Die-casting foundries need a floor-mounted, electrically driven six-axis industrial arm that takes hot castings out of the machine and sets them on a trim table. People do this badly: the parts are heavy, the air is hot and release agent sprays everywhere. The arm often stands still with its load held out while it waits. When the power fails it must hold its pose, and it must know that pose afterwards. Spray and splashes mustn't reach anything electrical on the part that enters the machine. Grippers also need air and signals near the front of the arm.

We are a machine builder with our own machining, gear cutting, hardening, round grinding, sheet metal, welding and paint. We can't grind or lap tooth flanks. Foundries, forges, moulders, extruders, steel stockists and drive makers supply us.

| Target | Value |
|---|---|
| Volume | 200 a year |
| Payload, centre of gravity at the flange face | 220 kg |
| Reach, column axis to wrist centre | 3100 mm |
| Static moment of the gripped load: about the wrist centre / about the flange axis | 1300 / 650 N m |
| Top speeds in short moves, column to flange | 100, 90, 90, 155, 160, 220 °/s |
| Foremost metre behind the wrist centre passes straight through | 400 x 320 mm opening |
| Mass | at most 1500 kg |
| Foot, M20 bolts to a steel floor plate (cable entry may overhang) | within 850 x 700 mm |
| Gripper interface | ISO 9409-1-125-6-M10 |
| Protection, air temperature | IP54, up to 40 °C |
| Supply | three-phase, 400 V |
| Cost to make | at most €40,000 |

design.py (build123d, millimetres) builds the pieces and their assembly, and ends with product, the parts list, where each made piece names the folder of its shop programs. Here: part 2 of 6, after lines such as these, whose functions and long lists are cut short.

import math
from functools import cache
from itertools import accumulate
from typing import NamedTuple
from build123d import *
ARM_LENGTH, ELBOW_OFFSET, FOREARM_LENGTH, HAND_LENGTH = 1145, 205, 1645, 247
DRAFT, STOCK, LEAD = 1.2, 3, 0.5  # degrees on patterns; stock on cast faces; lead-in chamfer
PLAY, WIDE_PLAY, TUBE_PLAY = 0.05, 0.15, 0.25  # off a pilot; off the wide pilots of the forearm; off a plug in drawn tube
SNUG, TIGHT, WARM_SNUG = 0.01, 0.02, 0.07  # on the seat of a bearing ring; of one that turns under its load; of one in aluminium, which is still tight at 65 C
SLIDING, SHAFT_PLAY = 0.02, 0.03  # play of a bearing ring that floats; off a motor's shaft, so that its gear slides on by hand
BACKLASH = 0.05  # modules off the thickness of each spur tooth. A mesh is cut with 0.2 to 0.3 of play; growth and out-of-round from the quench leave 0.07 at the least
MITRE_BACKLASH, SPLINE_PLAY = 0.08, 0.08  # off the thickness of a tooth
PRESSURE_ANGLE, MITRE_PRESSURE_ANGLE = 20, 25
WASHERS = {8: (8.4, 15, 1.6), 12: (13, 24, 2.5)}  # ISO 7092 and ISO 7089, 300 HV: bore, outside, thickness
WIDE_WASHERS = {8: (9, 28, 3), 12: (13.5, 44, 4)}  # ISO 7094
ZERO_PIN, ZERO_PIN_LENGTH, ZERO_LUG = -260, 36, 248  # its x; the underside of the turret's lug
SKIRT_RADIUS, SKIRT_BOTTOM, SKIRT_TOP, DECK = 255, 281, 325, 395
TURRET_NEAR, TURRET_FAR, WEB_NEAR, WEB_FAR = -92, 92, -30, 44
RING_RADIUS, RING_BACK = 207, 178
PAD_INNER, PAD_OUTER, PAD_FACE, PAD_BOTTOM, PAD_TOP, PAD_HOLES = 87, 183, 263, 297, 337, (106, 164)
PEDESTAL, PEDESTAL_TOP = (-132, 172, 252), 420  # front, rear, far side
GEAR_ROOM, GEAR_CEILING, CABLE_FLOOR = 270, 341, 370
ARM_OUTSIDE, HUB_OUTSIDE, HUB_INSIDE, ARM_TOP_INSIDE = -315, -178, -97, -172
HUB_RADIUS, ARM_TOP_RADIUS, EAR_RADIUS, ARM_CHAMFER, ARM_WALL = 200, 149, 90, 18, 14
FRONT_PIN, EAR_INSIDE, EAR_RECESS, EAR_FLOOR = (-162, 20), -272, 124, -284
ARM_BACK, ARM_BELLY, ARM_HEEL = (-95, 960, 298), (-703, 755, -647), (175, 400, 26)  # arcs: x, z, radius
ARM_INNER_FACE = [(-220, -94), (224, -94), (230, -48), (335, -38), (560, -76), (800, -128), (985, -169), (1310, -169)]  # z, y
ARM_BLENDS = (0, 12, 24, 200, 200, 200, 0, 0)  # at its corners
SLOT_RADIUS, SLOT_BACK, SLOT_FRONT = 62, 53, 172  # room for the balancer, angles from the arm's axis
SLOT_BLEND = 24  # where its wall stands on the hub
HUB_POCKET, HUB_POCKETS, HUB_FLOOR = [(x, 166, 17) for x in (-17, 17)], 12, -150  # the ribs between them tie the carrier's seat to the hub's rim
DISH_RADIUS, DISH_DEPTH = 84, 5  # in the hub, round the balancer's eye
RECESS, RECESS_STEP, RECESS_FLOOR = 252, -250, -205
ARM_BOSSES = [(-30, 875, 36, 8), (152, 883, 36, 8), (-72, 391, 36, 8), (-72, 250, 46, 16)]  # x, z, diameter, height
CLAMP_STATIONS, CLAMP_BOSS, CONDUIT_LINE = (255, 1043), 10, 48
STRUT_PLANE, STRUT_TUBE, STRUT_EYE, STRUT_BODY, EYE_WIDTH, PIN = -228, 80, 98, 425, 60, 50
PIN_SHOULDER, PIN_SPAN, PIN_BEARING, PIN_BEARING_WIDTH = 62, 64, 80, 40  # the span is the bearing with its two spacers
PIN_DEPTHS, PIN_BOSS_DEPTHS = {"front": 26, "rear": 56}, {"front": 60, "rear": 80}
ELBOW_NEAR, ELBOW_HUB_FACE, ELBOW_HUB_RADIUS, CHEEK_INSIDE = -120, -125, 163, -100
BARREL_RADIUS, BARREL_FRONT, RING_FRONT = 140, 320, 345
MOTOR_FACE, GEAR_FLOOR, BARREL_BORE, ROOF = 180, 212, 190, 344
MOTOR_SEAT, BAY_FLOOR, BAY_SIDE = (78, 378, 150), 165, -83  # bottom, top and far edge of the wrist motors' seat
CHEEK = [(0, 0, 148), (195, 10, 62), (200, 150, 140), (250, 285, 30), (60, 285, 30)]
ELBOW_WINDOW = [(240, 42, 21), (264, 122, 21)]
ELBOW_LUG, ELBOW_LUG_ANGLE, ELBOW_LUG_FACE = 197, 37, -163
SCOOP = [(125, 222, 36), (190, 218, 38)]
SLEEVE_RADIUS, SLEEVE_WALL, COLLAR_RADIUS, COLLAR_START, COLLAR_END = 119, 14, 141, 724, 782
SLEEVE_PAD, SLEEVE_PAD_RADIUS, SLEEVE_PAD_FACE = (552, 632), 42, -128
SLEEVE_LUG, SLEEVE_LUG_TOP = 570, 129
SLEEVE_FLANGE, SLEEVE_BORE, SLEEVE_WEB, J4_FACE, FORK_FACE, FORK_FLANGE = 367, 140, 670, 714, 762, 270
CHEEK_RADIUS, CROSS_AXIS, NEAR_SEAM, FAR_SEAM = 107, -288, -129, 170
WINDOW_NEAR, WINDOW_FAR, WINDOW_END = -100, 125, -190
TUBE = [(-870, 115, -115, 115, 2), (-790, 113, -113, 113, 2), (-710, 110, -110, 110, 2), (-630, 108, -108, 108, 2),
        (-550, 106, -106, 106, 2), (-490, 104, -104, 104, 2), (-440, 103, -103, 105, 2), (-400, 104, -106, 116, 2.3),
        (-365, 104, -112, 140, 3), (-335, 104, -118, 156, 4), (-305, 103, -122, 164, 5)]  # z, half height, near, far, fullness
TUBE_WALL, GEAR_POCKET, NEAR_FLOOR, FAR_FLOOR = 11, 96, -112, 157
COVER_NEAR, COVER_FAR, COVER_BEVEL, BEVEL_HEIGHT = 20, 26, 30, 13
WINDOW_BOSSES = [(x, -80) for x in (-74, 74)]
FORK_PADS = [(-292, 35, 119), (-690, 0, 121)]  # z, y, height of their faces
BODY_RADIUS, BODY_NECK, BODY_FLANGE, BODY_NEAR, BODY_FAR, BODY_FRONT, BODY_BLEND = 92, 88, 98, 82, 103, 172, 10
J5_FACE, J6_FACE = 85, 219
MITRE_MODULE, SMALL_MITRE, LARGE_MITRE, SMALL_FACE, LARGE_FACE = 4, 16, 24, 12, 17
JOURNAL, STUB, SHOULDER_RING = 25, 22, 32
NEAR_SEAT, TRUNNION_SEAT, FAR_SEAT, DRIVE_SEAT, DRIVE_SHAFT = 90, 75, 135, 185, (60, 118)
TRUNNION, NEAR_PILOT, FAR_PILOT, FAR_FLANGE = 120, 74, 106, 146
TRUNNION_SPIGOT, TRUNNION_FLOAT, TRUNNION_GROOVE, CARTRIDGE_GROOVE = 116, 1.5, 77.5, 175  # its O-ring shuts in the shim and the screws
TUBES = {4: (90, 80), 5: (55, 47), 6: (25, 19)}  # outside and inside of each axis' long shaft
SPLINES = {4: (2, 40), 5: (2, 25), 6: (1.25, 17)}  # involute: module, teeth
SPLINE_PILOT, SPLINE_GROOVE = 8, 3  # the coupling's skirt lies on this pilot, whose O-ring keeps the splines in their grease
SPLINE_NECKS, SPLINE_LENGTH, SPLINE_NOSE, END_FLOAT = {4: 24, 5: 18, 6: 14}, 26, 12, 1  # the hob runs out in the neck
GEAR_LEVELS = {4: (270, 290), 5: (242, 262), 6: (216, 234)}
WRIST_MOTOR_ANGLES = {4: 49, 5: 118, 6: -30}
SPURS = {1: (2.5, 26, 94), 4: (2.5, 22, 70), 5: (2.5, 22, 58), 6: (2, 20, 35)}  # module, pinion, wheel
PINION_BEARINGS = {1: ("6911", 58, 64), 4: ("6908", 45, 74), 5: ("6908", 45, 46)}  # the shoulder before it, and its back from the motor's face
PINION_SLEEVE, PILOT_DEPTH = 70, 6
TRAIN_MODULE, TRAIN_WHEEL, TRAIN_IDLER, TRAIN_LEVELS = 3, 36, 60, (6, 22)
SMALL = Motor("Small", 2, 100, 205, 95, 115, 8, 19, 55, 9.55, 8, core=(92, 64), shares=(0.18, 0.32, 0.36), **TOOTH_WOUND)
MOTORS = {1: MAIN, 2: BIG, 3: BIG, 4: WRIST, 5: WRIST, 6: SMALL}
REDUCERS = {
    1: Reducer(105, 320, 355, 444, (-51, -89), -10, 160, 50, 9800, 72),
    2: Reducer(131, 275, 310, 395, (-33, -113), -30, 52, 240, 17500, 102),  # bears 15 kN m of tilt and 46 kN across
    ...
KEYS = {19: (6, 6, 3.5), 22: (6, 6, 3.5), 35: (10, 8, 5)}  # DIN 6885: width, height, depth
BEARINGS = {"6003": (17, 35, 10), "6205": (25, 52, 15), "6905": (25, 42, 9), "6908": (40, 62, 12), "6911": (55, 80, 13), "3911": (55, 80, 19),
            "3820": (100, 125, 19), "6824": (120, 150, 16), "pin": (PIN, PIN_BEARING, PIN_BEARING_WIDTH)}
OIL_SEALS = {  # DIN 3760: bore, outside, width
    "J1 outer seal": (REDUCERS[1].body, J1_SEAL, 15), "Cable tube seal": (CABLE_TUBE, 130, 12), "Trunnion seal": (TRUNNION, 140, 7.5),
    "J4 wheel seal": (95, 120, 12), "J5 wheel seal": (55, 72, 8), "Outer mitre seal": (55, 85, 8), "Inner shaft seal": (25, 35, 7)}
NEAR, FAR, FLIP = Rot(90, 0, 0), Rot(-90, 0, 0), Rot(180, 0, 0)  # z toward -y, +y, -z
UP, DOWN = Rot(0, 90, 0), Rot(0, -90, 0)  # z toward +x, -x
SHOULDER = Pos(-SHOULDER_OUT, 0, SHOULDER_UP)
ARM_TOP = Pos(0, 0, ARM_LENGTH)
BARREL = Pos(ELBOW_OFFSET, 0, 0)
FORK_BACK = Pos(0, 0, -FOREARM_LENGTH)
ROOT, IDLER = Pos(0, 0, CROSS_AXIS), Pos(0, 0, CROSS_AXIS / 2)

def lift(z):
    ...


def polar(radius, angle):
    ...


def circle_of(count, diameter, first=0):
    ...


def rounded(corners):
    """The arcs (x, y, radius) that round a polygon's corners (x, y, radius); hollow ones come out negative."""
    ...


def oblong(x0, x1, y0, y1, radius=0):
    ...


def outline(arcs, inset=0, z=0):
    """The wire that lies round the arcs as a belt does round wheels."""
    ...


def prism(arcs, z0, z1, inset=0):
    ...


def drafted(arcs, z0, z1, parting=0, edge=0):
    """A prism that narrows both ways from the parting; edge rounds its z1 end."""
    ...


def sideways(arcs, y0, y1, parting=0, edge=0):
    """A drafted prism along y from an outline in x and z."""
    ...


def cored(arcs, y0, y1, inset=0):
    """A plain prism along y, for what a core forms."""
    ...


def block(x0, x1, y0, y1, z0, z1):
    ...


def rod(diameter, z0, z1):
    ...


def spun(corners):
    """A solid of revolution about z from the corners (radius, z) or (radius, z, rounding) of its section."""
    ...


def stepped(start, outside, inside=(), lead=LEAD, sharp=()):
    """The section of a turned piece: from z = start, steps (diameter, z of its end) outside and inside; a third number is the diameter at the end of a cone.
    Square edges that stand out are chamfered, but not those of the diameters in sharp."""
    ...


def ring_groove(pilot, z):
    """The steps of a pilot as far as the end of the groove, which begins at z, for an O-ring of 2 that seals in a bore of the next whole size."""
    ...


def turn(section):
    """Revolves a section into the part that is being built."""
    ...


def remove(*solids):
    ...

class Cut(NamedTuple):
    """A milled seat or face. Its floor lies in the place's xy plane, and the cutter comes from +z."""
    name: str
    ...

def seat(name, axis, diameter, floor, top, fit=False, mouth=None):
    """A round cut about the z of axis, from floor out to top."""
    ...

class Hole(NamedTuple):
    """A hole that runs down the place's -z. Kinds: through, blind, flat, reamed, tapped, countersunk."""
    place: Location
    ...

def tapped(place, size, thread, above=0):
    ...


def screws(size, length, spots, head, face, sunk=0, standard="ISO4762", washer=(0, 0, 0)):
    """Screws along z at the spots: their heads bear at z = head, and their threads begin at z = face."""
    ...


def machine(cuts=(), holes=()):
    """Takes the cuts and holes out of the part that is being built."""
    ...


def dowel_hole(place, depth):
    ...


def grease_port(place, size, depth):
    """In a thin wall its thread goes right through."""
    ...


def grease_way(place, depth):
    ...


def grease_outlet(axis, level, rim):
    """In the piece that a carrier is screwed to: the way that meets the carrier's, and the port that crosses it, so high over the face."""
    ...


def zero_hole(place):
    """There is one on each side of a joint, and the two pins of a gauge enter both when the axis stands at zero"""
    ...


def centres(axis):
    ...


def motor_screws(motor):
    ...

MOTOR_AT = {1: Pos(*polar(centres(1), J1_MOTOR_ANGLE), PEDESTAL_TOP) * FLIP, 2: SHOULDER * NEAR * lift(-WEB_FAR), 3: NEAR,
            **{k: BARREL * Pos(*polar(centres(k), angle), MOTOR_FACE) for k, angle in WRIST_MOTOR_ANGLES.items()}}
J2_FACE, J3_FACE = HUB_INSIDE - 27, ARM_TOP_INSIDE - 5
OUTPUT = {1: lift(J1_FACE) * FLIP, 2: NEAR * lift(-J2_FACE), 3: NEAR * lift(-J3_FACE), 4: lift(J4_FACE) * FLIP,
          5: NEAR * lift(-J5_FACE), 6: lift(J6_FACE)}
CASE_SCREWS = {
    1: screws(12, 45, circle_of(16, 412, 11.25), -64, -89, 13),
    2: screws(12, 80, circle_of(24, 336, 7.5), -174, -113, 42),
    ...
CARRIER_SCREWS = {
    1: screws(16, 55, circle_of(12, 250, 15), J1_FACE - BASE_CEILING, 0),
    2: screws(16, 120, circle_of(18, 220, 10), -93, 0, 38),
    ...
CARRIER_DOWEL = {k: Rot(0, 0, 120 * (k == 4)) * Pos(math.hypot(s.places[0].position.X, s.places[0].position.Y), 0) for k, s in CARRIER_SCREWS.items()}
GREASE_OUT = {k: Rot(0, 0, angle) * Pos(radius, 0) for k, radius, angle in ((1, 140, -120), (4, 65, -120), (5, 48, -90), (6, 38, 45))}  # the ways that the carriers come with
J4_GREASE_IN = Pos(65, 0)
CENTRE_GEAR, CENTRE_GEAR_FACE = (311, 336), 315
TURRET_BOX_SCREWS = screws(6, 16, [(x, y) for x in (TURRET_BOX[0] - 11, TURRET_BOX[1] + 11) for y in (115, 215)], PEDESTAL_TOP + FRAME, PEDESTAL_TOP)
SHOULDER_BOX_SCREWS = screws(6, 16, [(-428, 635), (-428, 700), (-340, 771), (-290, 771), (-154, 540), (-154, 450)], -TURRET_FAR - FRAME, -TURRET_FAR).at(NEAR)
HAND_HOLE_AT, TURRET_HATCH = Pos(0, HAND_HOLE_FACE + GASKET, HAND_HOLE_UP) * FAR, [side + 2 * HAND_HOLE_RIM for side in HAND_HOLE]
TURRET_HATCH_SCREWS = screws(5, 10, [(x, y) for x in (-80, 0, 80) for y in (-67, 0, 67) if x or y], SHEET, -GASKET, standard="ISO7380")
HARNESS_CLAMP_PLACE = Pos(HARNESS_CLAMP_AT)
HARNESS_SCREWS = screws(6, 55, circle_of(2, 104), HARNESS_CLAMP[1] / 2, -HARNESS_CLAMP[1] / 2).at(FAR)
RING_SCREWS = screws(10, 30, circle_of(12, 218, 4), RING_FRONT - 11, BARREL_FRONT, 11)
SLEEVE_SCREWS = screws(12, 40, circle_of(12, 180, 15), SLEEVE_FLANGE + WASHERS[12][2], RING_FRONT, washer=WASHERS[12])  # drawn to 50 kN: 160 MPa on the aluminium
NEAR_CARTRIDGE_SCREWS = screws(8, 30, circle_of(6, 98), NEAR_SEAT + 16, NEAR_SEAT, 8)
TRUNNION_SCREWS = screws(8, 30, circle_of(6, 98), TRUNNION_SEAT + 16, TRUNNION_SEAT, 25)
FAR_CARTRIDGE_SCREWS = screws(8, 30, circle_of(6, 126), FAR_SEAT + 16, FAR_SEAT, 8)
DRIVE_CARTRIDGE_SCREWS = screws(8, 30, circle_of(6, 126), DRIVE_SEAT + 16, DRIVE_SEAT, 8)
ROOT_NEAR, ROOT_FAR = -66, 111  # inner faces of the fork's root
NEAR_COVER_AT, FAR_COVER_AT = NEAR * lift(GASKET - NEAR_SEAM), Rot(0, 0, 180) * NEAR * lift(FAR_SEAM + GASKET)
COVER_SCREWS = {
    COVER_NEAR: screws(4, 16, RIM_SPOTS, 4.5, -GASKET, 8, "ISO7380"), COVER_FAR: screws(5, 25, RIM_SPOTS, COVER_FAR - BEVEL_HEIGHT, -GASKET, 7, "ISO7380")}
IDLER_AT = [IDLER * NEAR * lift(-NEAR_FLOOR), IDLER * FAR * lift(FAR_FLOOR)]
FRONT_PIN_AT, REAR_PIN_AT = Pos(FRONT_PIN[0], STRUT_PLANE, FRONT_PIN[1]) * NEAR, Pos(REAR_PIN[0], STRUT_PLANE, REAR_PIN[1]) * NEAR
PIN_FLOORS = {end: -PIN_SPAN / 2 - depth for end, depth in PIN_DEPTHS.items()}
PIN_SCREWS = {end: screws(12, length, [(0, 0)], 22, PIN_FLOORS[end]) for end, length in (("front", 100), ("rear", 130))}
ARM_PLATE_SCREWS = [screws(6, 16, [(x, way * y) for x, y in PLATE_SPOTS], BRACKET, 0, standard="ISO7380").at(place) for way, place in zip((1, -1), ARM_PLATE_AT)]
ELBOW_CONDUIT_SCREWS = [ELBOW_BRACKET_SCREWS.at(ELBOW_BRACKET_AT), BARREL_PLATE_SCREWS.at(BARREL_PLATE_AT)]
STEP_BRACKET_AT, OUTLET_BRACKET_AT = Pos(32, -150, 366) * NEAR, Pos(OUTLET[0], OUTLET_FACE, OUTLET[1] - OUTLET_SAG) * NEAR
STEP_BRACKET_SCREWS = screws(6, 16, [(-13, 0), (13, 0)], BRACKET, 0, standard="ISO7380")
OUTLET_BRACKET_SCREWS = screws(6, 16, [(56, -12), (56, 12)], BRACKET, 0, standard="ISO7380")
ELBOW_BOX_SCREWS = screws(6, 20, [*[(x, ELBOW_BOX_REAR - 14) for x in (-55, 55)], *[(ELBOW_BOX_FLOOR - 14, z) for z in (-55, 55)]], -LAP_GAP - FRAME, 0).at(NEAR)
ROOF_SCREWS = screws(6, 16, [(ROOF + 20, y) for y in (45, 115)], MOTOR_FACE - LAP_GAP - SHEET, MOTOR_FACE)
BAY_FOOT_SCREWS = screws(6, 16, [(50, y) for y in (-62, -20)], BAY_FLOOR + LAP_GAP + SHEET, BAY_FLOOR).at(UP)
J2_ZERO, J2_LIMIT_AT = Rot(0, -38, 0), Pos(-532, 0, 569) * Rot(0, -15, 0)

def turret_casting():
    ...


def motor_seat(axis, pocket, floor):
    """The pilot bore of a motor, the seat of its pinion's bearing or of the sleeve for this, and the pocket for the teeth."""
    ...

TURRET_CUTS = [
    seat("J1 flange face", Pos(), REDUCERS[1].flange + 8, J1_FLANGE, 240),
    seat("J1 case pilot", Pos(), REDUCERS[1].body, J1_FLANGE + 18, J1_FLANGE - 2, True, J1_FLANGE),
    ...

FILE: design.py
LUG_HOLES = [Hole(NEAR * Pos(x, 646, -TURRET_NEAR - 2), "through", 13.5, WEB_FAR - TURRET_NEAR - 2) for x in (242, 270)]
TURRET_DRAINS = [  # of the skirt, and of the cable room's two pockets
    *[Hole(Pos(*polar(241, angle), SKIRT_TOP + 8), "through", 9, 78) for angle in (-102, -78, -150, -30)],
    Hole(Pos(270, -20, 339) * UP, "through", 9, 50), Hole(Pos(-222, TURRET_FAR + STOCK, 339) * FAR, "through", 9, 76)]
FILTER_AT = [hole.place * lift(-8) for hole in TURRET_DRAINS[-2:]]  # they let water out of the cable room, and no dust in
TURRET_PORTS = [  # grease in for J1, in and out for J2
    grease_port(Pos(MOTOR_AT[1].position.X, PEDESTAL[2], GEAR_CEILING - 9) * FAR, 12, 80),
    *[grease_port(SHOULDER * Rot(0, angle, 0) * Pos(0, 8, RING_RADIUS), 12, 60) for angle in (0, 60)]]
TURRET_MARKS = [zero_hole(SHOULDER * J2_ZERO * Pos(0, -70, RING_RADIUS + 11)), *[tapped(J2_LIMIT_AT * Pos(-3, y, 0), 10, 16) for y in (-22, -68)]]  # and the screws of a J2 limit block
TURRET_HOLES = [
    dowel_hole(Pos(ZERO_PIN, 0, ZERO_LUG) * FLIP, 14), *[tapped(Pos(x, 0, ZERO_LUG) * FLIP, 10, 12) for x in (-298, -324)],
    *CASE_SCREWS[1].at(OUTPUT[1]).tap(), *motor_screws(MOTORS[1]).at(MOTOR_AT[1]).tap(), *motor_screws(MOTORS[2]).at(MOTOR_AT[2]).tap(),
    *CASE_SCREWS[2].at(SHOULDER * OUTPUT[2]).clear(), *TURRET_BOX_SCREWS.tap(), *SHOULDER_BOX_SCREWS.tap(), *PIN_SCREWS["rear"].at(REAR_PIN_AT).tap(PIN_BOSS_DEPTHS["rear"] - PIN_DEPTHS["rear"]),
    *TURRET_HATCH_SCREWS.at(HAND_HOLE_AT).tap(), *HARNESS_SCREWS.at(HARNESS_CLAMP_PLACE).tap(), *STEP_BRACKET_SCREWS.at(STEP_BRACKET_AT).tap(), *OUTLET_BRACKET_SCREWS.at(OUTLET_BRACKET_AT).tap(),
    *[tapped(side * Pos(a * x, s * (PAD_BOTTOM + PAD_TOP) / 2, PAD_FACE), 16, 24) for side, s in ((NEAR, 1), (FAR, -1)) for a in (-1, 1) for x in PAD_HOLES],
    *[tapped(NEAR * Pos(x, 305, SKIRT_RADIUS - 7), 8, 12) for x in (-25, 25)]]


def make_turret():
    with BuildPart() as turret:
        add(turret_casting())
        machine(TURRET_CUTS, TURRET_HOLES + LUG_HOLES + TURRET_DRAINS + TURRET_PORTS + TURRET_MARKS)
    return turret.part


# ---- Lower arm, parted at the outer face of its shoulder hub
EAR, ARM_HEAD = (*FRONT_PIN, EAR_RADIUS), (0, ARM_LENGTH, ARM_TOP_RADIUS)
ARM_OUTER = [EAR, (222, 149, -200), ARM_HEEL, ARM_BACK, ARM_HEAD, ARM_BELLY]
ARM_INNER = [(0, 0, HUB_RADIUS), (180, 195, -60), ARM_HEEL, ARM_BACK, ARM_HEAD, ARM_BELLY, EAR]
CORE_HOLE, J3_ZERO = 30, 60
PIN_ANGLE = math.degrees(math.atan2(*FRONT_PIN))
ARM_HOLLOW = [(-172, 142, 25), (154, 410, 28), (156, 975, 28), (-40, 975, 28), (*ARM_BELLY[:2], ARM_BELLY[2] - ARM_WALL - 3)]


def on_inner_face(z):
    """The y of the arm's inner face."""
    return next(y0 + (y1 - y0) * (z - z0) / (z1 - z0) for (z0, y0), (z1, y1) in zip(ARM_INNER_FACE, ARM_INNER_FACE[1:]) if z0 <= z < z1)


def pad_spots(pair, radius):
    """The face under a pair of screws, and the arcs round them."""
    face = pair.places[0] * lift(-pair.grip)
    return face, [(*tuple((face.inverse() * p).position)[:2], radius) for p in pair.places]


def pad_for(pair, depth):
    face, arcs = pad_spots(pair, 17)
    return face * drafted(arcs, -depth, STOCK, -depth)


def pad_face(pair):
    return Cut("Conduit boss", *pad_spots(pair, 30), STOCK + 1)


def inner_face(inset):
    """All that lies beyond the arm's inner face, or beyond the back of its wall, which is twice as thick from the hub to the step."""
    corners = [(-z - 2 * inset * (k in (1, 2)), y - inset * (1 + (k < 2)), radius) for k, ((z, y), radius) in enumerate(zip(ARM_INNER_FACE, ARM_BLENDS))]
    return UP * prism(rounded(corners + [(corners[-1][0], 0, 0), (corners[0][0], 0, 0)]), -300, 300)


@cache
def arm_body():
    lean = math.tan(math.radians(DRAFT)) * (HUB_OUTSIDE - ARM_OUTSIDE - ARM_CHAMFER)
    with BuildPart() as arm:
        add(sideways(ARM_INNER, HUB_OUTSIDE, -30, HUB_OUTSIDE))
        remove(inner_face(0))
        add(NEAR * Solid.make_loft([outline(ARM_OUTER, i, -y) for i, y in ((0, HUB_OUTSIDE), (lean, ARM_OUTSIDE + ARM_CHAMFER), (lean + ARM_CHAMFER - 1, ARM_OUTSIDE))], True))
        with BuildPart(mode=Mode.SUBTRACT):  # pockets in the hub
            pocket = sideways(HUB_POCKET, -90, HUB_FLOOR, -90, 6)
            add([Rot(0, PIN_ANGLE + 360 * k / HUB_POCKETS, 0) * pocket for k in range(HUB_POCKETS)])
            remove(Pos(FRONT_PIN[0], 0, FRONT_PIN[1]) * FAR * spun([(0, -165), (50, -165), (48, -136, 4), (0, -136)]))
            add(FAR * spun([(0, -160), (78, -160, 8), (80, J2_FACE + STOCK), (133, J2_FACE + STOCK), (134, -90), (0, -90)]))
        for x, z, d, height in ARM_BOSSES:
            add(Pos(x, ARM_OUTSIDE, z) * NEAR * spun([(0, -2), (d / 2 + 5, -2), (d / 2 + 5, -0.5), (d / 2 + 0.5, 1, 5), (d / 2 - 2, height, 2), (0, height)]))
        add([pad_for(s, CLAMP_BOSS + 2) for s in ARM_PLATE_SCREWS])
    return arm.part


@cache
def arm_slot():
    """The room in which the balancer swings."""
    ends = [(FRONT_PIN[0] + 700 * math.sin(math.radians(a)), FRONT_PIN[1] + 700 * math.cos(math.radians(a)), SLOT_RADIUS) for a in (SLOT_FRONT, SLOT_BACK)]
    arcs, floor = [(*FRONT_PIN, SLOT_RADIUS), *ends], STRUT_PLANE - HUB_OUTSIDE - DISH_DEPTH
    with BuildPart() as slot:
        add(cored(arcs, HUB_OUTSIDE, EAR_INSIDE))
        fillet(slot.faces().sort_by(Axis.Y)[-1].edges(), SLOT_BLEND)
        add(NEAR * Solid.make_loft([outline(arcs, SLOT_BLEND + 2 + 2 * depth, -HUB_OUTSIDE - depth) for depth in (0, DISH_DEPTH)], True))
        remove(FRONT_PIN_AT * spun([(0, floor), (48, floor), (28, STOCK - PIN_SPAN / 2), (0, STOCK - PIN_SPAN / 2)]))
        remove(FRONT_PIN_AT * spun([(DISH_RADIUS - 2 * DISH_DEPTH, floor), (800, floor), (800, floor + DISH_DEPTH), (DISH_RADIUS, floor + DISH_DEPTH)]))
    return slot.part


@cache
def arm_room():
    with BuildPart() as room:
        add(cored(ARM_HOLLOW, ARM_OUTSIDE + ARM_WALL, -30))
        add([cored(rounded([(-90, 214, 14), (92, 214, 24), (160, 410, 14)]), HUB_OUTSIDE + ARM_WALL, -30), cored([(130, 990, 40), (146, 1072, 12)], ARM_OUTSIDE + ARM_WALL + 2, -30)])
        remove(inner_face(ARM_WALL))
        add(Pos(20, -232, 0) * rod(48, 950, ARM_LENGTH))
        add(Pos(60, -226, 262) * Rot(0, SLOT_BACK - 90, 0) * rod(70, -40, 90))
        add(ARM_TOP * NEAR * rod(RECESS - 16, STOCK - RECESS_FLOOR, 330))
        add([Pos(x, 0, z) * FAR * rod(CORE_HOLE, ARM_OUTSIDE + 50, -20) for x, z, _, _ in ARM_BOSSES])
        add(arm_slot())
    return room.part


@cache
def arm_casting():
    with BuildPart() as arm:
        add(arm_body())
        remove(arm_room())
    return arm.part

ARM_CUTS = [
    seat("Shoulder hub face", FAR, 2 * HUB_RADIUS + 22, HUB_INSIDE, HUB_INSIDE + 16),
    seat("J2 carrier seat", FAR, REDUCERS[2].carrier, J2_FACE, HUB_INSIDE + 2, True, HUB_INSIDE),
    seat("Elbow hub face", ARM_TOP * FAR, REDUCERS[3].flange + 15, ARM_TOP_INSIDE, ARM_TOP_INSIDE + 8),
    seat("J3 carrier seat", ARM_TOP * FAR, REDUCERS[3].carrier, J3_FACE, ARM_TOP_INSIDE + 2, True, ARM_TOP_INSIDE),
    seat("Hub cover seat", ARM_TOP * NEAR, RECESS, -RECESS_STEP, 2 - ARM_OUTSIDE, True, -ARM_OUTSIDE),
    seat("Screw face", ARM_TOP * NEAR, 222, -RECESS_FLOOR, 6 - RECESS_FLOOR),
    seat("Ear recess", FRONT_PIN_AT, EAR_RECESS, STRUT_PLANE - EAR_FLOOR, STRUT_PLANE - ARM_OUTSIDE + 2),
    seat("Ear bore", FRONT_PIN_AT, PIN_SHOULDER, 36, STRUT_PLANE - EAR_FLOOR + 2, True, STRUT_PLANE - EAR_FLOOR),
    seat("Pin boss face", FRONT_PIN_AT, PIN_SHOULDER - 1, -PIN_SPAN / 2, -24), seat("Front pin bore", FRONT_PIN_AT, PIN, PIN_FLOORS["front"], -28, True),
    *map(pad_face, ARM_PLATE_SCREWS)]
ARM_HOLES = [
    zero_hole(J2_ZERO * Pos(0, -104, 304)), zero_hole(ARM_TOP * Rot(0, J3_ZERO, 0) * Pos(0, -187, ARM_TOP_RADIUS)),
    *CARRIER_SCREWS[2].at(OUTPUT[2]).tap(), dowel_hole(OUTPUT[2] * CARRIER_DOWEL[2] * FLIP, 14),
    *CARRIER_SCREWS[3].at(ARM_TOP * OUTPUT[3]).clear(), dowel_hole(ARM_TOP * OUTPUT[3] * CARRIER_DOWEL[3] * FLIP, 14),
    *PIN_SCREWS["front"].at(FRONT_PIN_AT).tap(PIN_BOSS_DEPTHS["front"] - PIN_DEPTHS["front"]), *[h for s in ARM_PLATE_SCREWS for h in s.tap()]]
BOSS_HOLES = [Hole(Pos(x, ARM_OUTSIDE - height, z) * NEAR, "tapped", 8, height + ARM_WALL + 2, 12) for x, z, _, height in ARM_BOSSES]


def make_lower_arm():
    with BuildPart() as arm:
        add(arm_casting())
        machine(ARM_CUTS, ARM_HOLES + BOSS_HOLES)
    return arm.part


# ---- Elbow housing, parted at y = 0
LUG_AT = Rot(0, ELBOW_LUG_ANGLE, 0) * lift(ELBOW_LUG)
J3_FLOOR, VALVE_FACE = 50, 150
WRIST_FACES = [Cut(f"{axes} motor face", lift(MOTOR_FACE) * FLIP, oblong(x, ROOF + 80, -far, -near, 32), 8) for axes, x, near, far in (("J6", 195, -85, 40), ("J4 and J5", 40, 20, 220))]


@cache
def elbow_body():
    back, front = MOTOR_FACE - STOCK, BARREL_FRONT + STOCK
    with BuildPart() as barrel:
        add(BARREL * rod(2 * BARREL_RADIUS, 250, front + 6))
        add(BARREL * spun([(0, 60), (BARREL_RADIUS - 12, 60), (BARREL_RADIUS - 12, 240), (BARREL_RADIUS - 1, 256), (0, 256)]))
        for axis, top in ((4, 306), (5, 278)):  # lobes round the pinions
            x, y = polar(centres(axis), WRIST_MOTOR_ANGLES[axis])
            add(BARREL * prism([(x, y, 46), (x, 0, 49)], back, top + 10) & sideways(oblong(0, 400, 0, top, 8), 150, -60))
        add(sideways(oblong(0, 400, back - 3, front + 3, 6), 160, -160), mode=Mode.INTERSECT)
    with BuildPart() as cheek:
        add(sideways(CHEEK, 0, ELBOW_NEAR, edge=22))
    with BuildPart() as elbow:
        add([barrel.part, cheek.part])
        add(NEAR * spun([(0, -STOCK), (ELBOW_HUB_RADIUS + 2, -STOCK), (ELBOW_HUB_RADIUS + 2.1, 0), (ELBOW_HUB_RADIUS - 1, STOCK - ELBOW_HUB_FACE), (0, STOCK - ELBOW_HUB_FACE)]))
        add(sideways(oblong(*MOTOR_SEAT[:2], back - 3, GEAR_FLOOR, 6), 0, MOTOR_SEAT[2]))  # seat of the J4 and J5 motors
        add(sideways(oblong(300, ROOF + 16, back - 2, GEAR_FLOOR, 5), 0, -44))  # land for the bay cover's foam
        add(sideways(oblong(300, 358, 222, 292, 6), 70, -70))  # pad for the user's valves
        add(sideways(oblong(280, 334, 178, 240, 8), 0, -104))
        add(LUG_AT * sideways(oblong(-36, 36, -30, 32, 8), 0, ELBOW_LUG_FACE))  # seat for a J3 limit block
        add(sideways([(204, 95, 13), (204, 135, 13)], -100, ELBOW_NEAR - 6))
        add(sideways([(222, -3, 15)], -90, ELBOW_NEAR - 6))
        add([pad_for(ELBOW_CONDUIT_SCREWS[0], 50), sideways(oblong(54, 100, 296, front, 4), 0, -104)])  # for the conduit's two clamps
        remove(NEAR * drafted(SCOOP, 170, -ELBOW_NEAR - 18, 170, 12), LUG_AT * NEAR * drafted(oblong(-22, 22, -15, 19, 5), 170, 120, 170))
        remove(NEAR * drafted(rounded([(160, 84, 7), (176, 22, 7), (203, 92, 7)]), 130, 94, 130))
    return elbow.part


@cache
def elbow_room():
    """What the cores form: the motor bay behind the cheek, the hollow web, the J3 bore and the gear case."""
    with BuildPart() as room:
        add(block(210, 380, CHEEK_INSIDE, 0, -80, MOTOR_FACE))
        add(block(BAY_FLOOR, 215, CHEEK_INSIDE + 14, 0, -80, MOTOR_FACE))
        add(block(70, 230, 0, 24, MOTOR_FACE - 10, MOTOR_FACE))
        remove(*[face._replace(height=STOCK).solid() for face in WRIST_FACES])  # once they are milled, all is flush for the foam
        add(cored(rounded([(98, 148, 10), (150, 168, 10), (150, 80, 10)]), 10, CHEEK_INSIDE + 10))
        add(cored(ELBOW_WINDOW, -60, -140))
        add(cored(rounded([(-18, 182, 10), (52, 272, 10), (84, 272, 10), (84, 168, 10), (60, 158, 30)]), 10, CHEEK_INSIDE + 2))
        add(Pos(5, -70, 228) * Rot(0, -52, 0) * rod(38, -20, 50))
        add(NEAR * spun(stepped(140, [(REDUCERS[3].body - 2 * STOCK, J3_FLOOR + STOCK), (REDUCERS[3].carrier + 8, 34), (64, -10)], lead=0)))
        add(BARREL * rod(BARREL_BORE - 2 * STOCK, GEAR_FLOOR + STOCK, BARREL_FRONT + 20))
    return room.part


@cache
def elbow_casting():
    with BuildPart() as elbow:
        add(elbow_body())
        remove(elbow_room())
    return elbow.part


ELBOW_CUTS = [
    seat("J3 flange face", NEAR, 2 * ELBOW_HUB_RADIUS + 6, -ELBOW_HUB_FACE, STOCK + 1 - ELBOW_HUB_FACE),
    seat("J3 case pilot", NEAR, REDUCERS[3].body, J3_FLOOR, 2 - ELBOW_HUB_FACE, True, -ELBOW_HUB_FACE),
    Cut("Limit block socket", LUG_AT * NEAR * lift(118), oblong(-24, 24, -17, 21, 6), 47),
    seat("J3 motor face", FAR, 2 * ELBOW_HUB_RADIUS + 14, 0, STOCK + 1), *motor_seat(3, 70, 38),
    seat("Barrel face", BARREL, 2 * BARREL_RADIUS + 40, BARREL_FRONT, BARREL_FRONT + 8), *map(pad_face, ELBOW_CONDUIT_SCREWS),
    Cut("Valve pad", BARREL * lift(GEAR_FLOOR + 6), oblong(VALVE_FACE, VALVE_FACE + 26, -86, 86, 11), 78),
    seat("Gear case bore", BARREL, BARREL_BORE, GEAR_FLOOR, BARREL_FRONT + 2, True, BARREL_FRONT),
    seat("J6 wheel bearing seat", BARREL, BEARINGS["6003"][1] + SLIDING, GEAR_FLOOR - 10.5, GEAR_FLOOR + 2, True, GEAR_FLOOR),
    seat("Room for its inner ring", BARREL, 28, GEAR_FLOOR - 12, GEAR_FLOOR - 8),
    *WRIST_FACES, *motor_seat(4, 66, 114), *motor_seat(5, 66, 86), *motor_seat(6, 54, 58)]
ELBOW_PORTS = [  # grease in and out, for J3 and for the gear case
    *[grease_port(Rot(0, angle, 0) * Pos(0, -42, ELBOW_HUB_RADIUS + 1), 12, 38) for angle in (165, 225)],
    *[grease_port(BARREL * Rot(0, 0, angle) * Pos(radius, 0, 275) * UP, 8, radius - BARREL_BORE / 2 + 2) for angle, radius in ((-10, VALVE_FACE + 2), (169, BARREL_RADIUS))]]
ELBOW_MARKS = [  # and the screws of a J3 limit block and of the user's valves
    zero_hole(Rot(0, J3_ZERO + 90, 0) * Pos(0, -112, ELBOW_HUB_RADIUS - 0.5)), Hole(LUG_AT * Pos(33, -142, 2) * UP, "tapped", 10, 10, above=1),
    *[tapped(BARREL * Pos(VALVE_FACE, y, z) * UP, 8, 12) for y in (-50, 50) for z in (237, 277)]]
ELBOW_HOLES = [
    *CASE_SCREWS[3].at(OUTPUT[3]).clear(), *[h for k in (3, 4, 5, 6) for h in motor_screws(MOTORS[k]).at(MOTOR_AT[k]).tap()],
    *RING_SCREWS.at(BARREL).tap(), *ELBOW_BOX_SCREWS.tap(), *ROOF_SCREWS.tap(), *BAY_FOOT_SCREWS.tap(), *[h for s in ELBOW_CONDUIT_SCREWS for h in s.tap()],
    *[tapped(Pos(x, ELBOW_NEAR - 6, z) * NEAR, size, 10) for x, z, size in ((204, 95, 6), (204, 135, 6), (222, -3, 8))], tapped(Pos(324, -104, 229) * NEAR, 8, 12)]


def make_elbow_housing():
    with BuildPart() as elbow:
        add(elbow_casting())
        machine(ELBOW_CUTS, ELBOW_HOLES + ELBOW_PORTS + ELBOW_MARKS)
    return elbow.part


# ---- Sleeve, parted at y = 0
COLLAR_BORE, COLLAR_FLOOR, J4_PASSAGE = FORK_FLANGE + 2, 742, 104
WIPER, WIPER_WIDTH, WIPER_AT, WIPER_LEAD = 276, 7, COLLAR_END - 10, 3  # its groove in the collar, and the cone on the fork that opens its lip


@cache
def sleeve_body():
    with BuildPart() as sleeve:
        turn([(0, 0), (SLEEVE_RADIUS, 0), (SLEEVE_RADIUS, COLLAR_START - 14, 30), (COLLAR_RADIUS, COLLAR_START + 15, 10), (COLLAR_RADIUS, COLLAR_END + STOCK), (0, COLLAR_END + STOCK)])
        add(sideways(oblong(-200, 200, RING_FRONT - STOCK - 3, FOREARM_LENGTH, 6), 150, -150), mode=Mode.INTERSECT)
        add(sideways([(0, z, SLEEVE_PAD_RADIUS + 1) for z in SLEEVE_PAD], -90, SLEEVE_PAD_FACE, edge=2))
        fillet([edge for edge in sleeve.edges(Select.NEW) if edge.center().Y > SLEEVE_PAD_FACE + 5], 6)
        add(sideways(oblong(SLEEVE_RADIUS - 12, SLEEVE_LUG_TOP, SLEEVE_LUG - 11, SLEEVE_LUG + 11, 4), 31, -31))  # for the user's cables
    return sleeve.part


@cache
def sleeve_room():
    inside, bore, nose = SLEEVE_RADIUS - SLEEVE_WALL, SLEEVE_BORE / 2 - STOCK, REDUCERS[4].nose / 2 - 1
    return spun([(0, RING_FRONT - 20), (bore, RING_FRONT - 20), (bore, SLEEVE_FLANGE + STOCK), (inside, SLEEVE_FLANGE + STOCK, 6), (inside, SLEEVE_WEB, 6), (J4_PASSAGE / 2, SLEEVE_WEB),
                 (J4_PASSAGE / 2, J4_FACE + 7), (nose, J4_FACE + 7, 3), (nose, COLLAR_FLOOR + STOCK, 3), (COLLAR_BORE / 2 - STOCK, COLLAR_FLOOR + STOCK), (COLLAR_BORE / 2 - STOCK, COLLAR_END + 20), (0, COLLAR_END + 20)])


@cache
def sleeve_casting():
    with BuildPart() as sleeve:
        add(sleeve_body())
        remove(sleeve_room())
    return sleeve.part


SLEEVE_CUTS = [
    seat("Collar face", Pos(), 2 * COLLAR_RADIUS + 40, COLLAR_END, COLLAR_END + 10), seat("Collar bore", Pos(), COLLAR_BORE, COLLAR_FLOOR, COLLAR_END + 2, True),
    seat("Web face", Pos(), REDUCERS[4].nose + 4, J4_FACE + 4, COLLAR_FLOOR + 2), seat("J4 carrier seat", Pos(), REDUCERS[4].carrier, J4_FACE, J4_FACE + 6, True),
    seat("Joint face", Pos(), 2 * SLEEVE_RADIUS + 40, RING_FRONT, RING_FRONT - 10), seat("Pilot bore", Pos(), SLEEVE_BORE, SLEEVE_FLANGE + STOCK + 1, RING_FRONT - 2, True, RING_FRONT)]
WASHER_FACE = seat("Washer face", Pos(), 2 * (SLEEVE_RADIUS - SLEEVE_WALL - 1), SLEEVE_FLANGE, SLEEVE_FLANGE + 6)
WIPER_GROOVE = seat("Wiper groove", Pos(), WIPER, WIPER_AT, WIPER_AT + WIPER_WIDTH)
DRIVER_HOLES = [Hole(Pos(p.position.X, p.position.Y, J4_FACE + 4), "through", WASHERS[12][1] + 1, J4_FACE + 10 - SLEEVE_WEB) for p in SLEEVE_SCREWS.places]
J4_WAYS, WAY_LEVEL = [OUTPUT[4] * place for place in (J4_GREASE_IN, GREASE_OUT[4])], (J4_FACE - SLEEVE_WEB) / 2
WEB_HOLES = [*CARRIER_SCREWS[4].at(OUTPUT[4]).tap(J4_FACE - SLEEVE_WEB), dowel_hole(OUTPUT[4] * CARRIER_DOWEL[4] * FLIP, 14), *[grease_way(place * FLIP, WAY_LEVEL + 5) for place in J4_WAYS]]
SLEEVE_PORTS = [grease_port(place * Pos(SLEEVE_RADIUS - J4_GREASE_IN.position.X, 0, WAY_LEVEL) * UP, 8, 58) for place in J4_WAYS]  # grease in and out for J4
SLEEVE_MARKS = [zero_hole(FAR * Pos(0, WAY_LEVEL - J4_FACE, SLEEVE_RADIUS)), *[tapped(Pos(SLEEVE_LUG_TOP, y, SLEEVE_LUG) * UP, 6, 9) for y in (-20, 20)]]


def make_sleeve():
    with BuildPart() as sleeve:
        add(sleeve_casting())
        machine([*SLEEVE_CUTS, WASHER_FACE, WIPER_GROOVE], SLEEVE_SCREWS.clear() + DRIVER_HOLES + WEB_HOLES + SLEEVE_PORTS + SLEEVE_MARKS)
    return sleeve.part


# ---- Fork, parted at x = 0
J5_BOSS, SUPPORT_FLOOR = 101, -NEAR_FLOOR - BEARINGS["6824"][2]
TRUNNION_SEAL_FLOOR = SUPPORT_FLOOR - 8


def cheek(radius):
    return [(0, 0, radius), (0, CROSS_AXIS, radius)]


def tube_section(z, half, near, far, fullness):
    def power(v):
        return math.copysign(abs(v) ** (2 / fullness), v) if abs(v) > 1e-9 else 0
    return Wire([Edge.make_spline([Vector(half * power(c), (near + far) / 2 + (far - near) / 2 * power(s), z) for c, s in circle_of(24, 2, 90)], periodic=True, parameters=list(range(25)))])


@cache
def fork_body():
    with BuildPart() as fork:
        add(cored(cheek(CHEEK_RADIUS), NEAR_SEAM - 10, FAR_SEAM + 10))
        add(UP * drafted(oblong(-130, 420, NEAR_SEAM - STOCK - 3, FAR_SEAM + STOCK + 3, 6), -120, 120), mode=Mode.INTERSECT)
        add(Solid.make_loft([tube_section(*row) for row in TUBE]))
        add(FORK_BACK * (rod(FORK_FLANGE + 2 * STOCK, 0, FOREARM_LENGTH) & DOWN * drafted(oblong(FORK_FACE - STOCK - 3, COLLAR_END + 2, -200, 200, 6), -150, 150)))
        add([DOWN * Pos(z, y) * drafted([(0, -20, 11), (0, 20, 11)], 90, height, edge=2) for z, y, height in FORK_PADS])
    return fork.part


@cache
def fork_window():
    """The gap between the cheeks, less the bosses that stand into it."""
    with BuildPart() as window:
        add(DOWN * prism(rounded([(WINDOW_END, WINDOW_NEAR, 45), (140, WINDOW_NEAR, 0), (140, WINDOW_FAR, 0), (-90, WINDOW_FAR, 120), (WINDOW_END, 72, 30)]), -140, 140))
        remove(NEAR * rod(170, BODY_NEAR + 3, 110), FAR * rod(2 * J5_BOSS, BODY_FAR + 4, 130), IDLER * NEAR * rod(40, 86, 110), *[Pos(x, 0, z) * FAR * hexagon(34, 112, 130) for x, z in WINDOW_BOSSES])
    return window.part


@cache
def fork_room():
    mouth, end = FORK_FACE - FOREARM_LENGTH, CROSS_AXIS - DRIVE_SEAT - STOCK
    with BuildPart() as room:
        turn([(0, mouth - 20), (REDUCERS[4].body / 2 - STOCK, mouth - 20), (REDUCERS[4].body / 2 - STOCK, mouth + 28), (TUBE[0][1] - TUBE_WALL - 1, mouth + 45, 10),
              (TUBE[5][1] - TUBE_WALL, end, 6), (FAR_PILOT / 2 - STOCK, end), (FAR_PILOT / 2 - STOCK, end + 18), (FAR_PILOT / 2 + 1, end + 18), (FAR_PILOT / 2 + 1, end + 28),
              (TUBE[6][1] - TUBE_WALL - 1, end + 28, 8), (TUBE[6][1] - TUBE_WALL - 1, CROSS_AXIS - 68, 8), (FAR_PILOT / 2, CROSS_AXIS - 68), (FAR_PILOT / 2, CROSS_AXIS), (0, CROSS_AXIS)])
        add(cored(oblong(-91, 91, CROSS_AXIS - 62, WINDOW_END - 14, 8), ROOT_NEAR, ROOT_FAR) & cored([(0, CROSS_AXIS, 92), (0, -200, 92)], -100, 130))
        add([ROOT * NEAR * rod(NEAR_PILOT - 2 * STOCK, 0, 150), ROOT * FAR * rod(FAR_PILOT - 2 * STOCK, 0, 190)])
        add([NEAR * rod(TRUNNION + 10, 80, 150), FAR * rod(REDUCERS[5].body - 2 * STOCK, 80, 190)])
        add([cored(cheek(GEAR_POCKET - STOCK), floor, floor + way * 40) for floor, way in ((NEAR_FLOOR - STOCK, -1), (FAR_FLOOR + STOCK, 1))])
        add([cored(oblong(-88, 88, WINDOW_END - 15, WINDOW_END + 20, 8), ROOT_FAR - 10, FAR_SEAT - 2), block(-60, 60, ROOT_FAR - 10, ROOT_FAR, WINDOW_END - 20, WINDOW_END)])
        add(fork_window())
    return room.part


@cache
def fork_casting():
    with BuildPart() as fork:
        add(fork_body())
        remove(fork_room())
    return fork.part


FORK_CUTS = [
    Cut("Near cheek face", NEAR * lift(-NEAR_SEAM), cheek(CHEEK_RADIUS + 40), STOCK + 4), Cut("Near gear pocket", NEAR * lift(-NEAR_FLOOR), cheek(GEAR_POCKET), 20),
    seat("Support bearing seat", NEAR, BEARINGS["6824"][1] - WARM_SNUG, SUPPORT_FLOOR, 2 - NEAR_FLOOR, True, -NEAR_FLOOR),
    seat("Trunnion seal seat", NEAR, OIL_SEALS["Trunnion seal"][1], TRUNNION_SEAL_FLOOR, SUPPORT_FLOOR + 2, True, SUPPORT_FLOOR),
    seat("Near cartridge seat", ROOT * NEAR, 130, NEAR_SEAT, 2 - NEAR_FLOOR), seat("Near cartridge pilot", ROOT * NEAR, NEAR_PILOT, -ROOT_NEAR - 2, NEAR_SEAT + 2, True, NEAR_SEAT),
    Cut("Far cheek face", FAR * lift(FAR_SEAM), [(x, -z, r) for x, z, r in cheek(CHEEK_RADIUS + 40)], STOCK + 4),
    Cut("Far gear pocket", FAR * lift(FAR_FLOOR), [(x, -z, r) for x, z, r in cheek(GEAR_POCKET)], 16),
    seat("J5 flange seat", FAR, REDUCERS[5].flange + 3, 132, FAR_FLOOR + 2), seat("J5 case pilot", FAR, REDUCERS[5].body, BODY_FAR + 2, 134, True, 132),
    seat("Far cartridge seat", ROOT * FAR, FAR_FLANGE + 3, FAR_SEAT, FAR_FLOOR + 2), seat("Far cartridge pilot", ROOT * FAR, FAR_PILOT, ROOT_FAR - 2, FAR_SEAT + 2, True, FAR_SEAT),
    *[seat("Idler pin seat", place, SHOULDER_RING, -3, 2, True) for place in IDLER_AT],
    seat("J4 flange face", FORK_BACK, FORK_FLANGE + 40, FORK_FACE, FORK_FACE - 10), seat("J4 case pilot", FORK_BACK, REDUCERS[4].body, J4_FACE + REDUCERS[4].length + 2, FORK_FACE - 2, True, FORK_FACE),
    Cut("Seal land", FORK_BACK * lift(COLLAR_END + 2) * FLIP, [(0, 0, FORK_FLANGE / 2)], 32, True, COLLAR_END + 2 - FORK_FACE, 20),
    seat("Drive cartridge seat", ROOT * FLIP, FAR_FLANGE + 6, DRIVE_SEAT, DRIVE_SEAT + 8), seat("Drive cartridge pilot", ROOT * FLIP, FAR_PILOT, DRIVE_SEAT - 16, DRIVE_SEAT + 2, True, DRIVE_SEAT)]
IDLER_SCREW = screws(8, 45, [(0, 0)], TRAIN_LEVELS[1] + 5, -3, standard="ISO10642")
FORK_PORTS = [  # grease in and out for the root and for the near cheek
    *[grease_port(Pos(CHEEK_RADIUS, y, CROSS_AXIS + 30) * UP, 8, 28) for y in (-30, 70)],
    *[grease_port(Pos(CHEEK_RADIUS, (NEAR_FLOOR + NEAR_SEAM) / 2, CROSS_AXIS * share) * UP, 8, CHEEK_RADIUS - GEAR_POCKET + 1) for share in (1 / 8, 7 / 8)]]
FORK_MARKS = [zero_hole(FORK_BACK * FAR * Pos(0, -COLLAR_END - 18, TUBE[0][1] - 0.5)), zero_hole(Pos(CHEEK_RADIUS, 140, 0) * UP)]
J4_CASE_HOLE = 10  # ISO 273, coarse: it passes the cutter that sinks the washers from behind
J4_CASE_HOLES = [h._replace(d=J4_CASE_HOLE) if h.kind == "through" else h for h in CASE_SCREWS[4].at(FORK_BACK * OUTPUT[4]).clear()]
FORK_HOLES = [
    *J4_CASE_HOLES, *CASE_SCREWS[5].at(OUTPUT[5]).tap(),
    *NEAR_CARTRIDGE_SCREWS.at(ROOT * NEAR).tap(), *FAR_CARTRIDGE_SCREWS.at(ROOT * FAR).tap(), *DRIVE_CARTRIDGE_SCREWS.at(ROOT * FLIP).tap(),
    *[h for place in IDLER_AT for h in IDLER_SCREW.at(place).tap()],
    *COVER_SCREWS[COVER_NEAR].at(NEAR_COVER_AT).tap(), *COVER_SCREWS[COVER_FAR].at(FAR_COVER_AT).tap(),
    *[tapped(DOWN * Pos(z, y + dy, height), 6, 9) for z, y, height in FORK_PADS for dy in (-20, 20)]]


def make_fork():
    with BuildPart() as fork:
        add(fork_casting())
        machine(FORK_CUTS, FORK_HOLES + FORK_PORTS + FORK_MARKS)
    return fork.part


# ---- Tilting body, parted at x = 0
@cache
def hand_body():
    with BuildPart() as body:
        add(FAR * rod(2 * BODY_RADIUS, -120, 120))
        turn([(0, 0), (BODY_NECK - 2, 0), (BODY_NECK, BODY_FRONT - 8), (BODY_NECK, 210), (0, 210)])
        fillet(body.edges(Select.NEW), BODY_BLEND)
        add(FAR * spun([(0, J5_FACE + 2), (BODY_RADIUS - 6, J5_FACE + 2), (BODY_FLANGE, J5_FACE + 6), (BODY_FLANGE, 120), (0, 120)]))
        add(DOWN * drafted(oblong(-120, BODY_FRONT + STOCK + 2, -BODY_NECK - STOCK, BODY_FAR + STOCK + 2, 2), -110, 110), mode=Mode.INTERSECT)
    return body.part


@cache
def hand_room():
    with BuildPart() as room:
        add(FAR * spun(stepped(-110, [(NEAR_PILOT - 2 * STOCK, -54), (88, 58), (40, J5_FACE + STOCK), (REDUCERS[5].carrier - 2 * STOCK, 120)], lead=0)))
        turn(stepped(0, [(88, 64), (NEAR_PILOT - 2 * STOCK, NEAR_SEAT + STOCK), (REDUCERS[6].body - 2 * STOCK, BODY_FRONT + 20)], lead=0))
    return room.part


@cache
def hand_casting():
    with BuildPart() as body:
        add(hand_body())
        remove(hand_room())
    return body.part


HAND_CUTS = [
    seat("Near face", NEAR, 2 * BODY_RADIUS + 12, BODY_NEAR, NEAR_SEAT + 8), seat("Trunnion seat", NEAR, TRUNNION_SPIGOT, TRUNNION_SEAT, BODY_NEAR + 2, True, BODY_NEAR),
    seat("Trunnion pilot", NEAR, NEAR_PILOT, 52, TRUNNION_SEAT + 2, True, TRUNNION_SEAT),
    seat("Far face", FAR, 2 * BODY_FLANGE + 30, BODY_FAR, BODY_FAR + 8), seat("J5 carrier seat", FAR, REDUCERS[5].carrier, J5_FACE, BODY_FAR + 2, True, BODY_FAR),
    seat("J6 flange face", Pos(), 2 * BODY_NECK + 30, BODY_FRONT, BODY_FRONT + 8), seat("J6 case pilot", Pos(), REDUCERS[6].body, NEAR_SEAT, BODY_FRONT + 2, True, BODY_FRONT),
    seat("Front cartridge pilot", Pos(), NEAR_PILOT, 62, NEAR_SEAT + 2, True)]
J5_WAY, J5_OUTLET = grease_outlet(5, 10, BODY_RADIUS)
HAND_PORTS = [  # grease in and out for the mitres, in for J6, and out for J5
    *[grease_port(Pos(0, y, -BODY_RADIUS) * FLIP, 8, BODY_RADIUS - 40) for y in (-25, 25)], grease_port(Pos(0, BODY_NECK, 132) * FAR, 8, BODY_NECK - REDUCERS[6].body / 2 + 1), J5_OUTLET]
HAND_MARKS = [zero_hole(Pos(BODY_FLANGE, BODY_FAR - 6, 0) * UP), zero_hole(Pos(0, BODY_NECK, BODY_FRONT - 12) * FAR)]
HAND_HOLES = [
    *CASE_SCREWS[6].at(OUTPUT[6]).clear(), *CARRIER_SCREWS[5].at(OUTPUT[5]).tap(), dowel_hole(OUTPUT[5] * CARRIER_DOWEL[5] * FLIP, 14),
    *TRUNNION_SCREWS.at(NEAR).tap(), *NEAR_CARTRIDGE_SCREWS.tap(), J5_WAY]


def make_tilting_body():
    with BuildPart() as body:
        add(hand_casting())
        machine(HAND_CUTS, HAND_HOLES + HAND_PORTS + HAND_MARKS)
    return body.part


# ---- Fork covers: joint face on z = 0, outside toward +z
COVER_WALL, COVER_RIM = 8, CHEEK_RADIUS - GEAR_POCKET
JOINT_FACE = Cut("Joint face", Rot(0, 180, 0), cheek(GEAR_POCKET - 9), 3, land=24)
COVER_PORTS = [grease_port(Pos(0, CROSS_AXIS, COVER_FAR), 8, COVER_WALL)]  # grease in for the far cheek and J5

def cover_body(height):
    return Solid.make_loft([outline(cheek(CHEEK_RADIUS), i, z) for i, z in ((0, -2), (0.4, height - BEVEL_HEIGHT), (COVER_BEVEL, height))], True)


@cache
def cover_casting(height):
    """An oval dish with a broad bevel."""
    with BuildPart() as cover:
        add(cover_body(height))
        remove(Solid.make_loft([outline(cheek(CHEEK_RADIUS), i, z) for i, z in ((COVER_RIM, -3), (COVER_RIM + LEAD, height - BEVEL_HEIGHT - 1), (COVER_BEVEL + 4, height - COVER_WALL))], True))
    return cover.part


def make_near_cover():
    with BuildPart() as cover:
        add(cover_casting(COVER_NEAR))
        machine([JOINT_FACE], COVER_SCREWS[COVER_NEAR].clear())
    return cover.part


def make_far_cover():
    with BuildPart() as cover:
        add(cover_casting(COVER_FAR))
        machine([JOINT_FACE], COVER_SCREWS[COVER_FAR].clear() + COVER_PORTS)
    return cover.part


# ---- Gears
# The shop can neither grind nor lap teeth. Spur teeth are cut thin by what the quench takes; mitres get a fine finish pass, and their shims are chosen after hardening
def involute(module, teeth, angle, radius, thinned):
    """Half the angle that a tooth takes up at this radius."""
    pressure = math.radians(angle)
    roll = math.acos(min(1, module * teeth / 2 * math.cos(pressure) / radius))
    return math.degrees((math.pi / 2 - thinned / module) / teeth + math.tan(pressure) - pressure - math.tan(roll) + roll)


def tip(module, teeth):
    return module * (teeth + 2)


def root_circle(module, teeth):
    return module * (teeth - 2.5)


def spur_flank(module, teeth, thinned, beyond):
    """Three points (radius, angle) of a flank, from its foot to so far beyond the tip."""
    base, top = max(root_circle(module, teeth), module * teeth * math.cos(math.radians(PRESSURE_ANGLE))) / 2, tip(module, teeth) / 2 + beyond
    return [(r, involute(module, teeth, PRESSURE_ANGLE, r, thinned)) for r in (base, base + 0.4 * (top - base), top)]


def remove_round(solid, count):
    remove(*[place * solid for place in PolarLocations(0, count).local_locations])


def cut_teeth(module, teeth, z0, z1, thinned=0):
    """Hobs the blank that is being built. A tooth stands on +x."""
    root, flank = root_circle(module, teeth) / 2, spur_flank(module, teeth, thinned or BACKLASH * module, 0.5)
    low, high = ([polar(r, a if side else 360 / teeth - a) for r, a in flank] for side in (1, 0))
    feet = [polar(root, flank[0][1]), polar(root, 360 / teeth - flank[0][1])]
    edges = [Edge.make_three_point_arc(*low), Edge.make_three_point_arc(*high), Edge.make_line(*feet), Edge.make_line(low[-1], high[-1])]
    edges += [Edge.make_line(foot, side[0]) for foot, side in zip(feet, (low, high)) if flank[0][0] > root]
    remove_round(lift(z0) * Solid.extrude(Face(Wire(edges)), Vector(0, 0, z1 - z0)), teeth)


def spline_levels(axis, root):
    """Where the teeth of a tail begin, where they taper, and its end."""
    return list(accumulate((root + SPLINE_PILOT + SPLINE_NECKS[axis], SPLINE_LENGTH, SPLINE_NOSE)))


def tail(axis, root):
    """The steps of a splined tail. Its cone finds the long shaft, and turns it into step."""
    (start, taper, end), crest, neck = spline_levels(axis, root), tip(*SPLINES[axis]), math.floor(root_circle(*SPLINES[axis])) - 1
    pilot = TUBES[axis][0] - TUBE_PLAY
    lead = [(TUBES[axis][0] + SNUG, root + 1.5, pilot)] * (axis > 4)  # up to the seal's land
    return [*lead, *ring_groove(pilot, root + SPLINE_GROOVE), (pilot, root + SPLINE_PILOT), (neck, start), (crest, taper), (crest, end, neck - 3)]


def square_edged(axis):
    """The diameters of a tail that aren't chamfered."""
    return [tip(*SPLINES[axis]), TUBES[axis][0] - TUBE_PLAY]


def cut_spline(axis, root):
    cut_teeth(*SPLINES[axis], *spline_levels(axis, root)[::2], SPLINE_PLAY)


def spline_groove(axis):
    """One groove in the bore of a coupling: a flank outward, and the other inward."""
    flank = spur_flank(*SPLINES[axis], 0, 0.2)
    return [Edge.make_three_point_arc(*[polar(r, side * a) for r, a in flank[::-side]]) for side in (-1, 1)]


def meshed(phase, teeth, toward, other_teeth, back):
    """The turn of a gear that meshes with one turned by phase; toward and back point from each to the other."""
    return back + (180 - (phase - toward) * teeth) / other_teeth


def on_back_cone(teeth, height, across=0):
    """A point of a mitre's heel, so high over its pitch circle; across is its angle on the unrolled cone."""
    pitch = MITRE_MODULE * teeth / 2
    return Vector(*polar(pitch + height / math.sqrt(2), across * math.sqrt(2)), pitch - height / math.sqrt(2))


def mitre_flank(teeth):
    """One flank at the heel, from root to tip, beside the tooth that stands on +x (Tredgold)."""
    virtual = teeth * math.sqrt(2)
    heights = [MITRE_MODULE * h for h in (-1.25, 0, 1.1)]
    return [on_back_cone(teeth, h, involute(MITRE_MODULE, virtual, MITRE_PRESSURE_ANGLE, MITRE_MODULE * virtual / 2 + h, MITRE_BACKLASH)) for h in heights]


def toe_scale(teeth):
    return 1 - (SMALL_FACE if teeth == SMALL_MITRE else LARGE_FACE) / (MITRE_MODULE * teeth / math.sqrt(2))


def mitre_blank(teeth, shaft, bore=(), sharp=()):
    """The section of a mitre gear, from the apex of its cone; shaft and bore are steps as for stepped()."""
    crown, back, k = on_back_cone(teeth, MITRE_MODULE), MITRE_MODULE * teeth / 2 + 6, toe_scale(teeth)
    heel = [(crown.X, crown.Z), (back - 12, back)]
    stem = [(r, z) for r, z in stepped(back, shaft, bore, sharp=sharp) if z > back + LEAD]
    inside = bore[0][0] / 2 if bore else 0
    return [(k * r, k * z) for r, z in heel[::-1]] + heel + [(shaft[0][0] / 2, back)] + stem + [(inside, k * back)]


def mitre_gap(teeth):
    """The corners of a tooth space at the heel: one flank from tip to root, the other from root to tip."""
    flank = mitre_flank(teeth)
    return flank[::-1] + [Vector(p.X, -p.Y, p.Z).rotate(Axis.Z, 360 / teeth) for p in flank]


def cut_mitre_teeth(teeth):
    def across(scale):
        p = [v * scale for v in mitre_gap(teeth)]
        return Wire([Edge.make_three_point_arc(*p[:3]), Edge.make_line(p[2], p[3]), Edge.make_three_point_arc(*p[3:]), Edge.make_line(p[5], p[0])])
    remove_round(Solid.make_loft([across(toe_scale(teeth) - 0.03), across(1.03)], True), teeth)


# ---- Keys, DIN 6885
STUB_KEY = 18  # length


def key_outline(shaft, length):
    width = KEYS[shaft][0]
    return [(way * (length - width) / 2, 0, width / 2) for way in (-1, 1)]


def keyway(shaft, z, length):
    """A closed keyway on the +x side of a shaft."""
    return Cut("Keyway", Pos(shaft / 2 - KEYS[shaft][2], 0, z) * UP, key_outline(shaft, length), KEYS[shaft][2] + 1, True)


def hub_way(shaft):
    """How far a hub's keyway reaches from the axis."""
    _, height, depth = KEYS[shaft]
    return shaft / 2 - depth + height + 0.3


def broach(shaft, z0, z1):
    remove(block(0, hub_way(shaft), -KEYS[shaft][0] / 2, KEYS[shaft][0] / 2, min(z0, z1), max(z0, z1)))


@cache
def make_key(shaft, length):
    with BuildPart() as key:
        add(prism(key_outline(shaft, length), 0, KEYS[shaft][1], -SNUG))  # tight in its shaft's keyway, which is P9
    return key.part


def turned(section, cuts=(), holes=()):
    with BuildPart() as piece:
        turn(section)
        machine(cuts, holes)
    return piece.part


# ---- Motor pinions, in their motors' frames
# Those of J1, J4 and J5 mesh beyond the ends of their shafts. Each slides on over its key, is clamped to the shaft's shoulder by an end screw, and has a bearing of its own just behind its teeth, whose outer ring floats.
PINION_BACK, SET_SCREW_AT, SET_SCREW, J6_HUB = 5, 20, 6, 34
PINION_TEETH = {1: (PEDESTAL_TOP - CENTRE_GEAR[1], PEDESTAL_TOP - CENTRE_GEAR[0]), **{k: (a - MOTOR_FACE, b - MOTOR_FACE) for k, (a, b) in GEAR_LEVELS.items()}}


def borne_section(axis):
    (name, shoulder, back), (start, end), m = PINION_BEARINGS[axis], PINION_TEETH[axis], MOTORS[axis]
    journal, _, width = BEARINGS[name]
    return stepped(PINION_BACK, [(journal - TUBE_PLAY, back - 1), (journal - TUBE_PLAY, back, journal + SNUG), (journal + SNUG, back + width), (shoulder, start), (tip(*SPURS[axis][:2]), end)],
                   [(m.shaft, m.reach + LEAD), (WIDE_WASHERS[m.end_screw][1] + 1, end)])


PINION_SECTIONS = {**{k: borne_section(k) for k in PINION_BEARINGS},
                   6: stepped(PINION_BACK, [(J6_HUB, PINION_TEETH[6][0]), (tip(*SPURS[6][:2]), PINION_TEETH[6][1])], [(SMALL.shaft, PINION_TEETH[6][1])])}
SET_SCREW_HOLE = Hole(Pos(J6_HUB / 2, 0, SET_SCREW_AT) * UP, "tapped", SET_SCREW, (J6_HUB - SMALL.shaft) / 2 + 1)
PINION_SLEEVES = {k: stepped(PILOT_DEPTH - 2.5, [(PINION_SLEEVE + 10, PILOT_DEPTH), (PINION_SLEEVE + TIGHT, end)], [(bore + 1, back - 6), (bore + 1, back - 4, bore + SLIDING), (bore + SLIDING, end)])
                  for k in (4, 5) for name, _, back in [PINION_BEARINGS[k]] for bore, end in [(BEARINGS[name][1], back + BEARINGS[name][2] + 1)]}


def pinion(axis):
    with BuildPart() as gear:
        turn(PINION_SECTIONS[axis])
        cut_teeth(*SPURS[axis][:2], *PINION_TEETH[axis])
        broach(MOTORS[axis].shaft, PINION_BACK, PINION_TEETH[axis][1])
        machine(holes=[SET_SCREW_HOLE] * (axis == 6))
    return gear.part


def make_j4_pinion_sleeve():
    """It carries the pinion's bearing out into the gear case."""
    return turned(PINION_SLEEVES[4])


def make_j5_pinion_sleeve():
    return turned(PINION_SLEEVES[5])


def make_j1_pinion():
    return pinion(1)


def make_j4_pinion():
    return pinion(4)


def make_j5_pinion():
    return pinion(5)


def make_j6_pinion():
    return pinion(6)
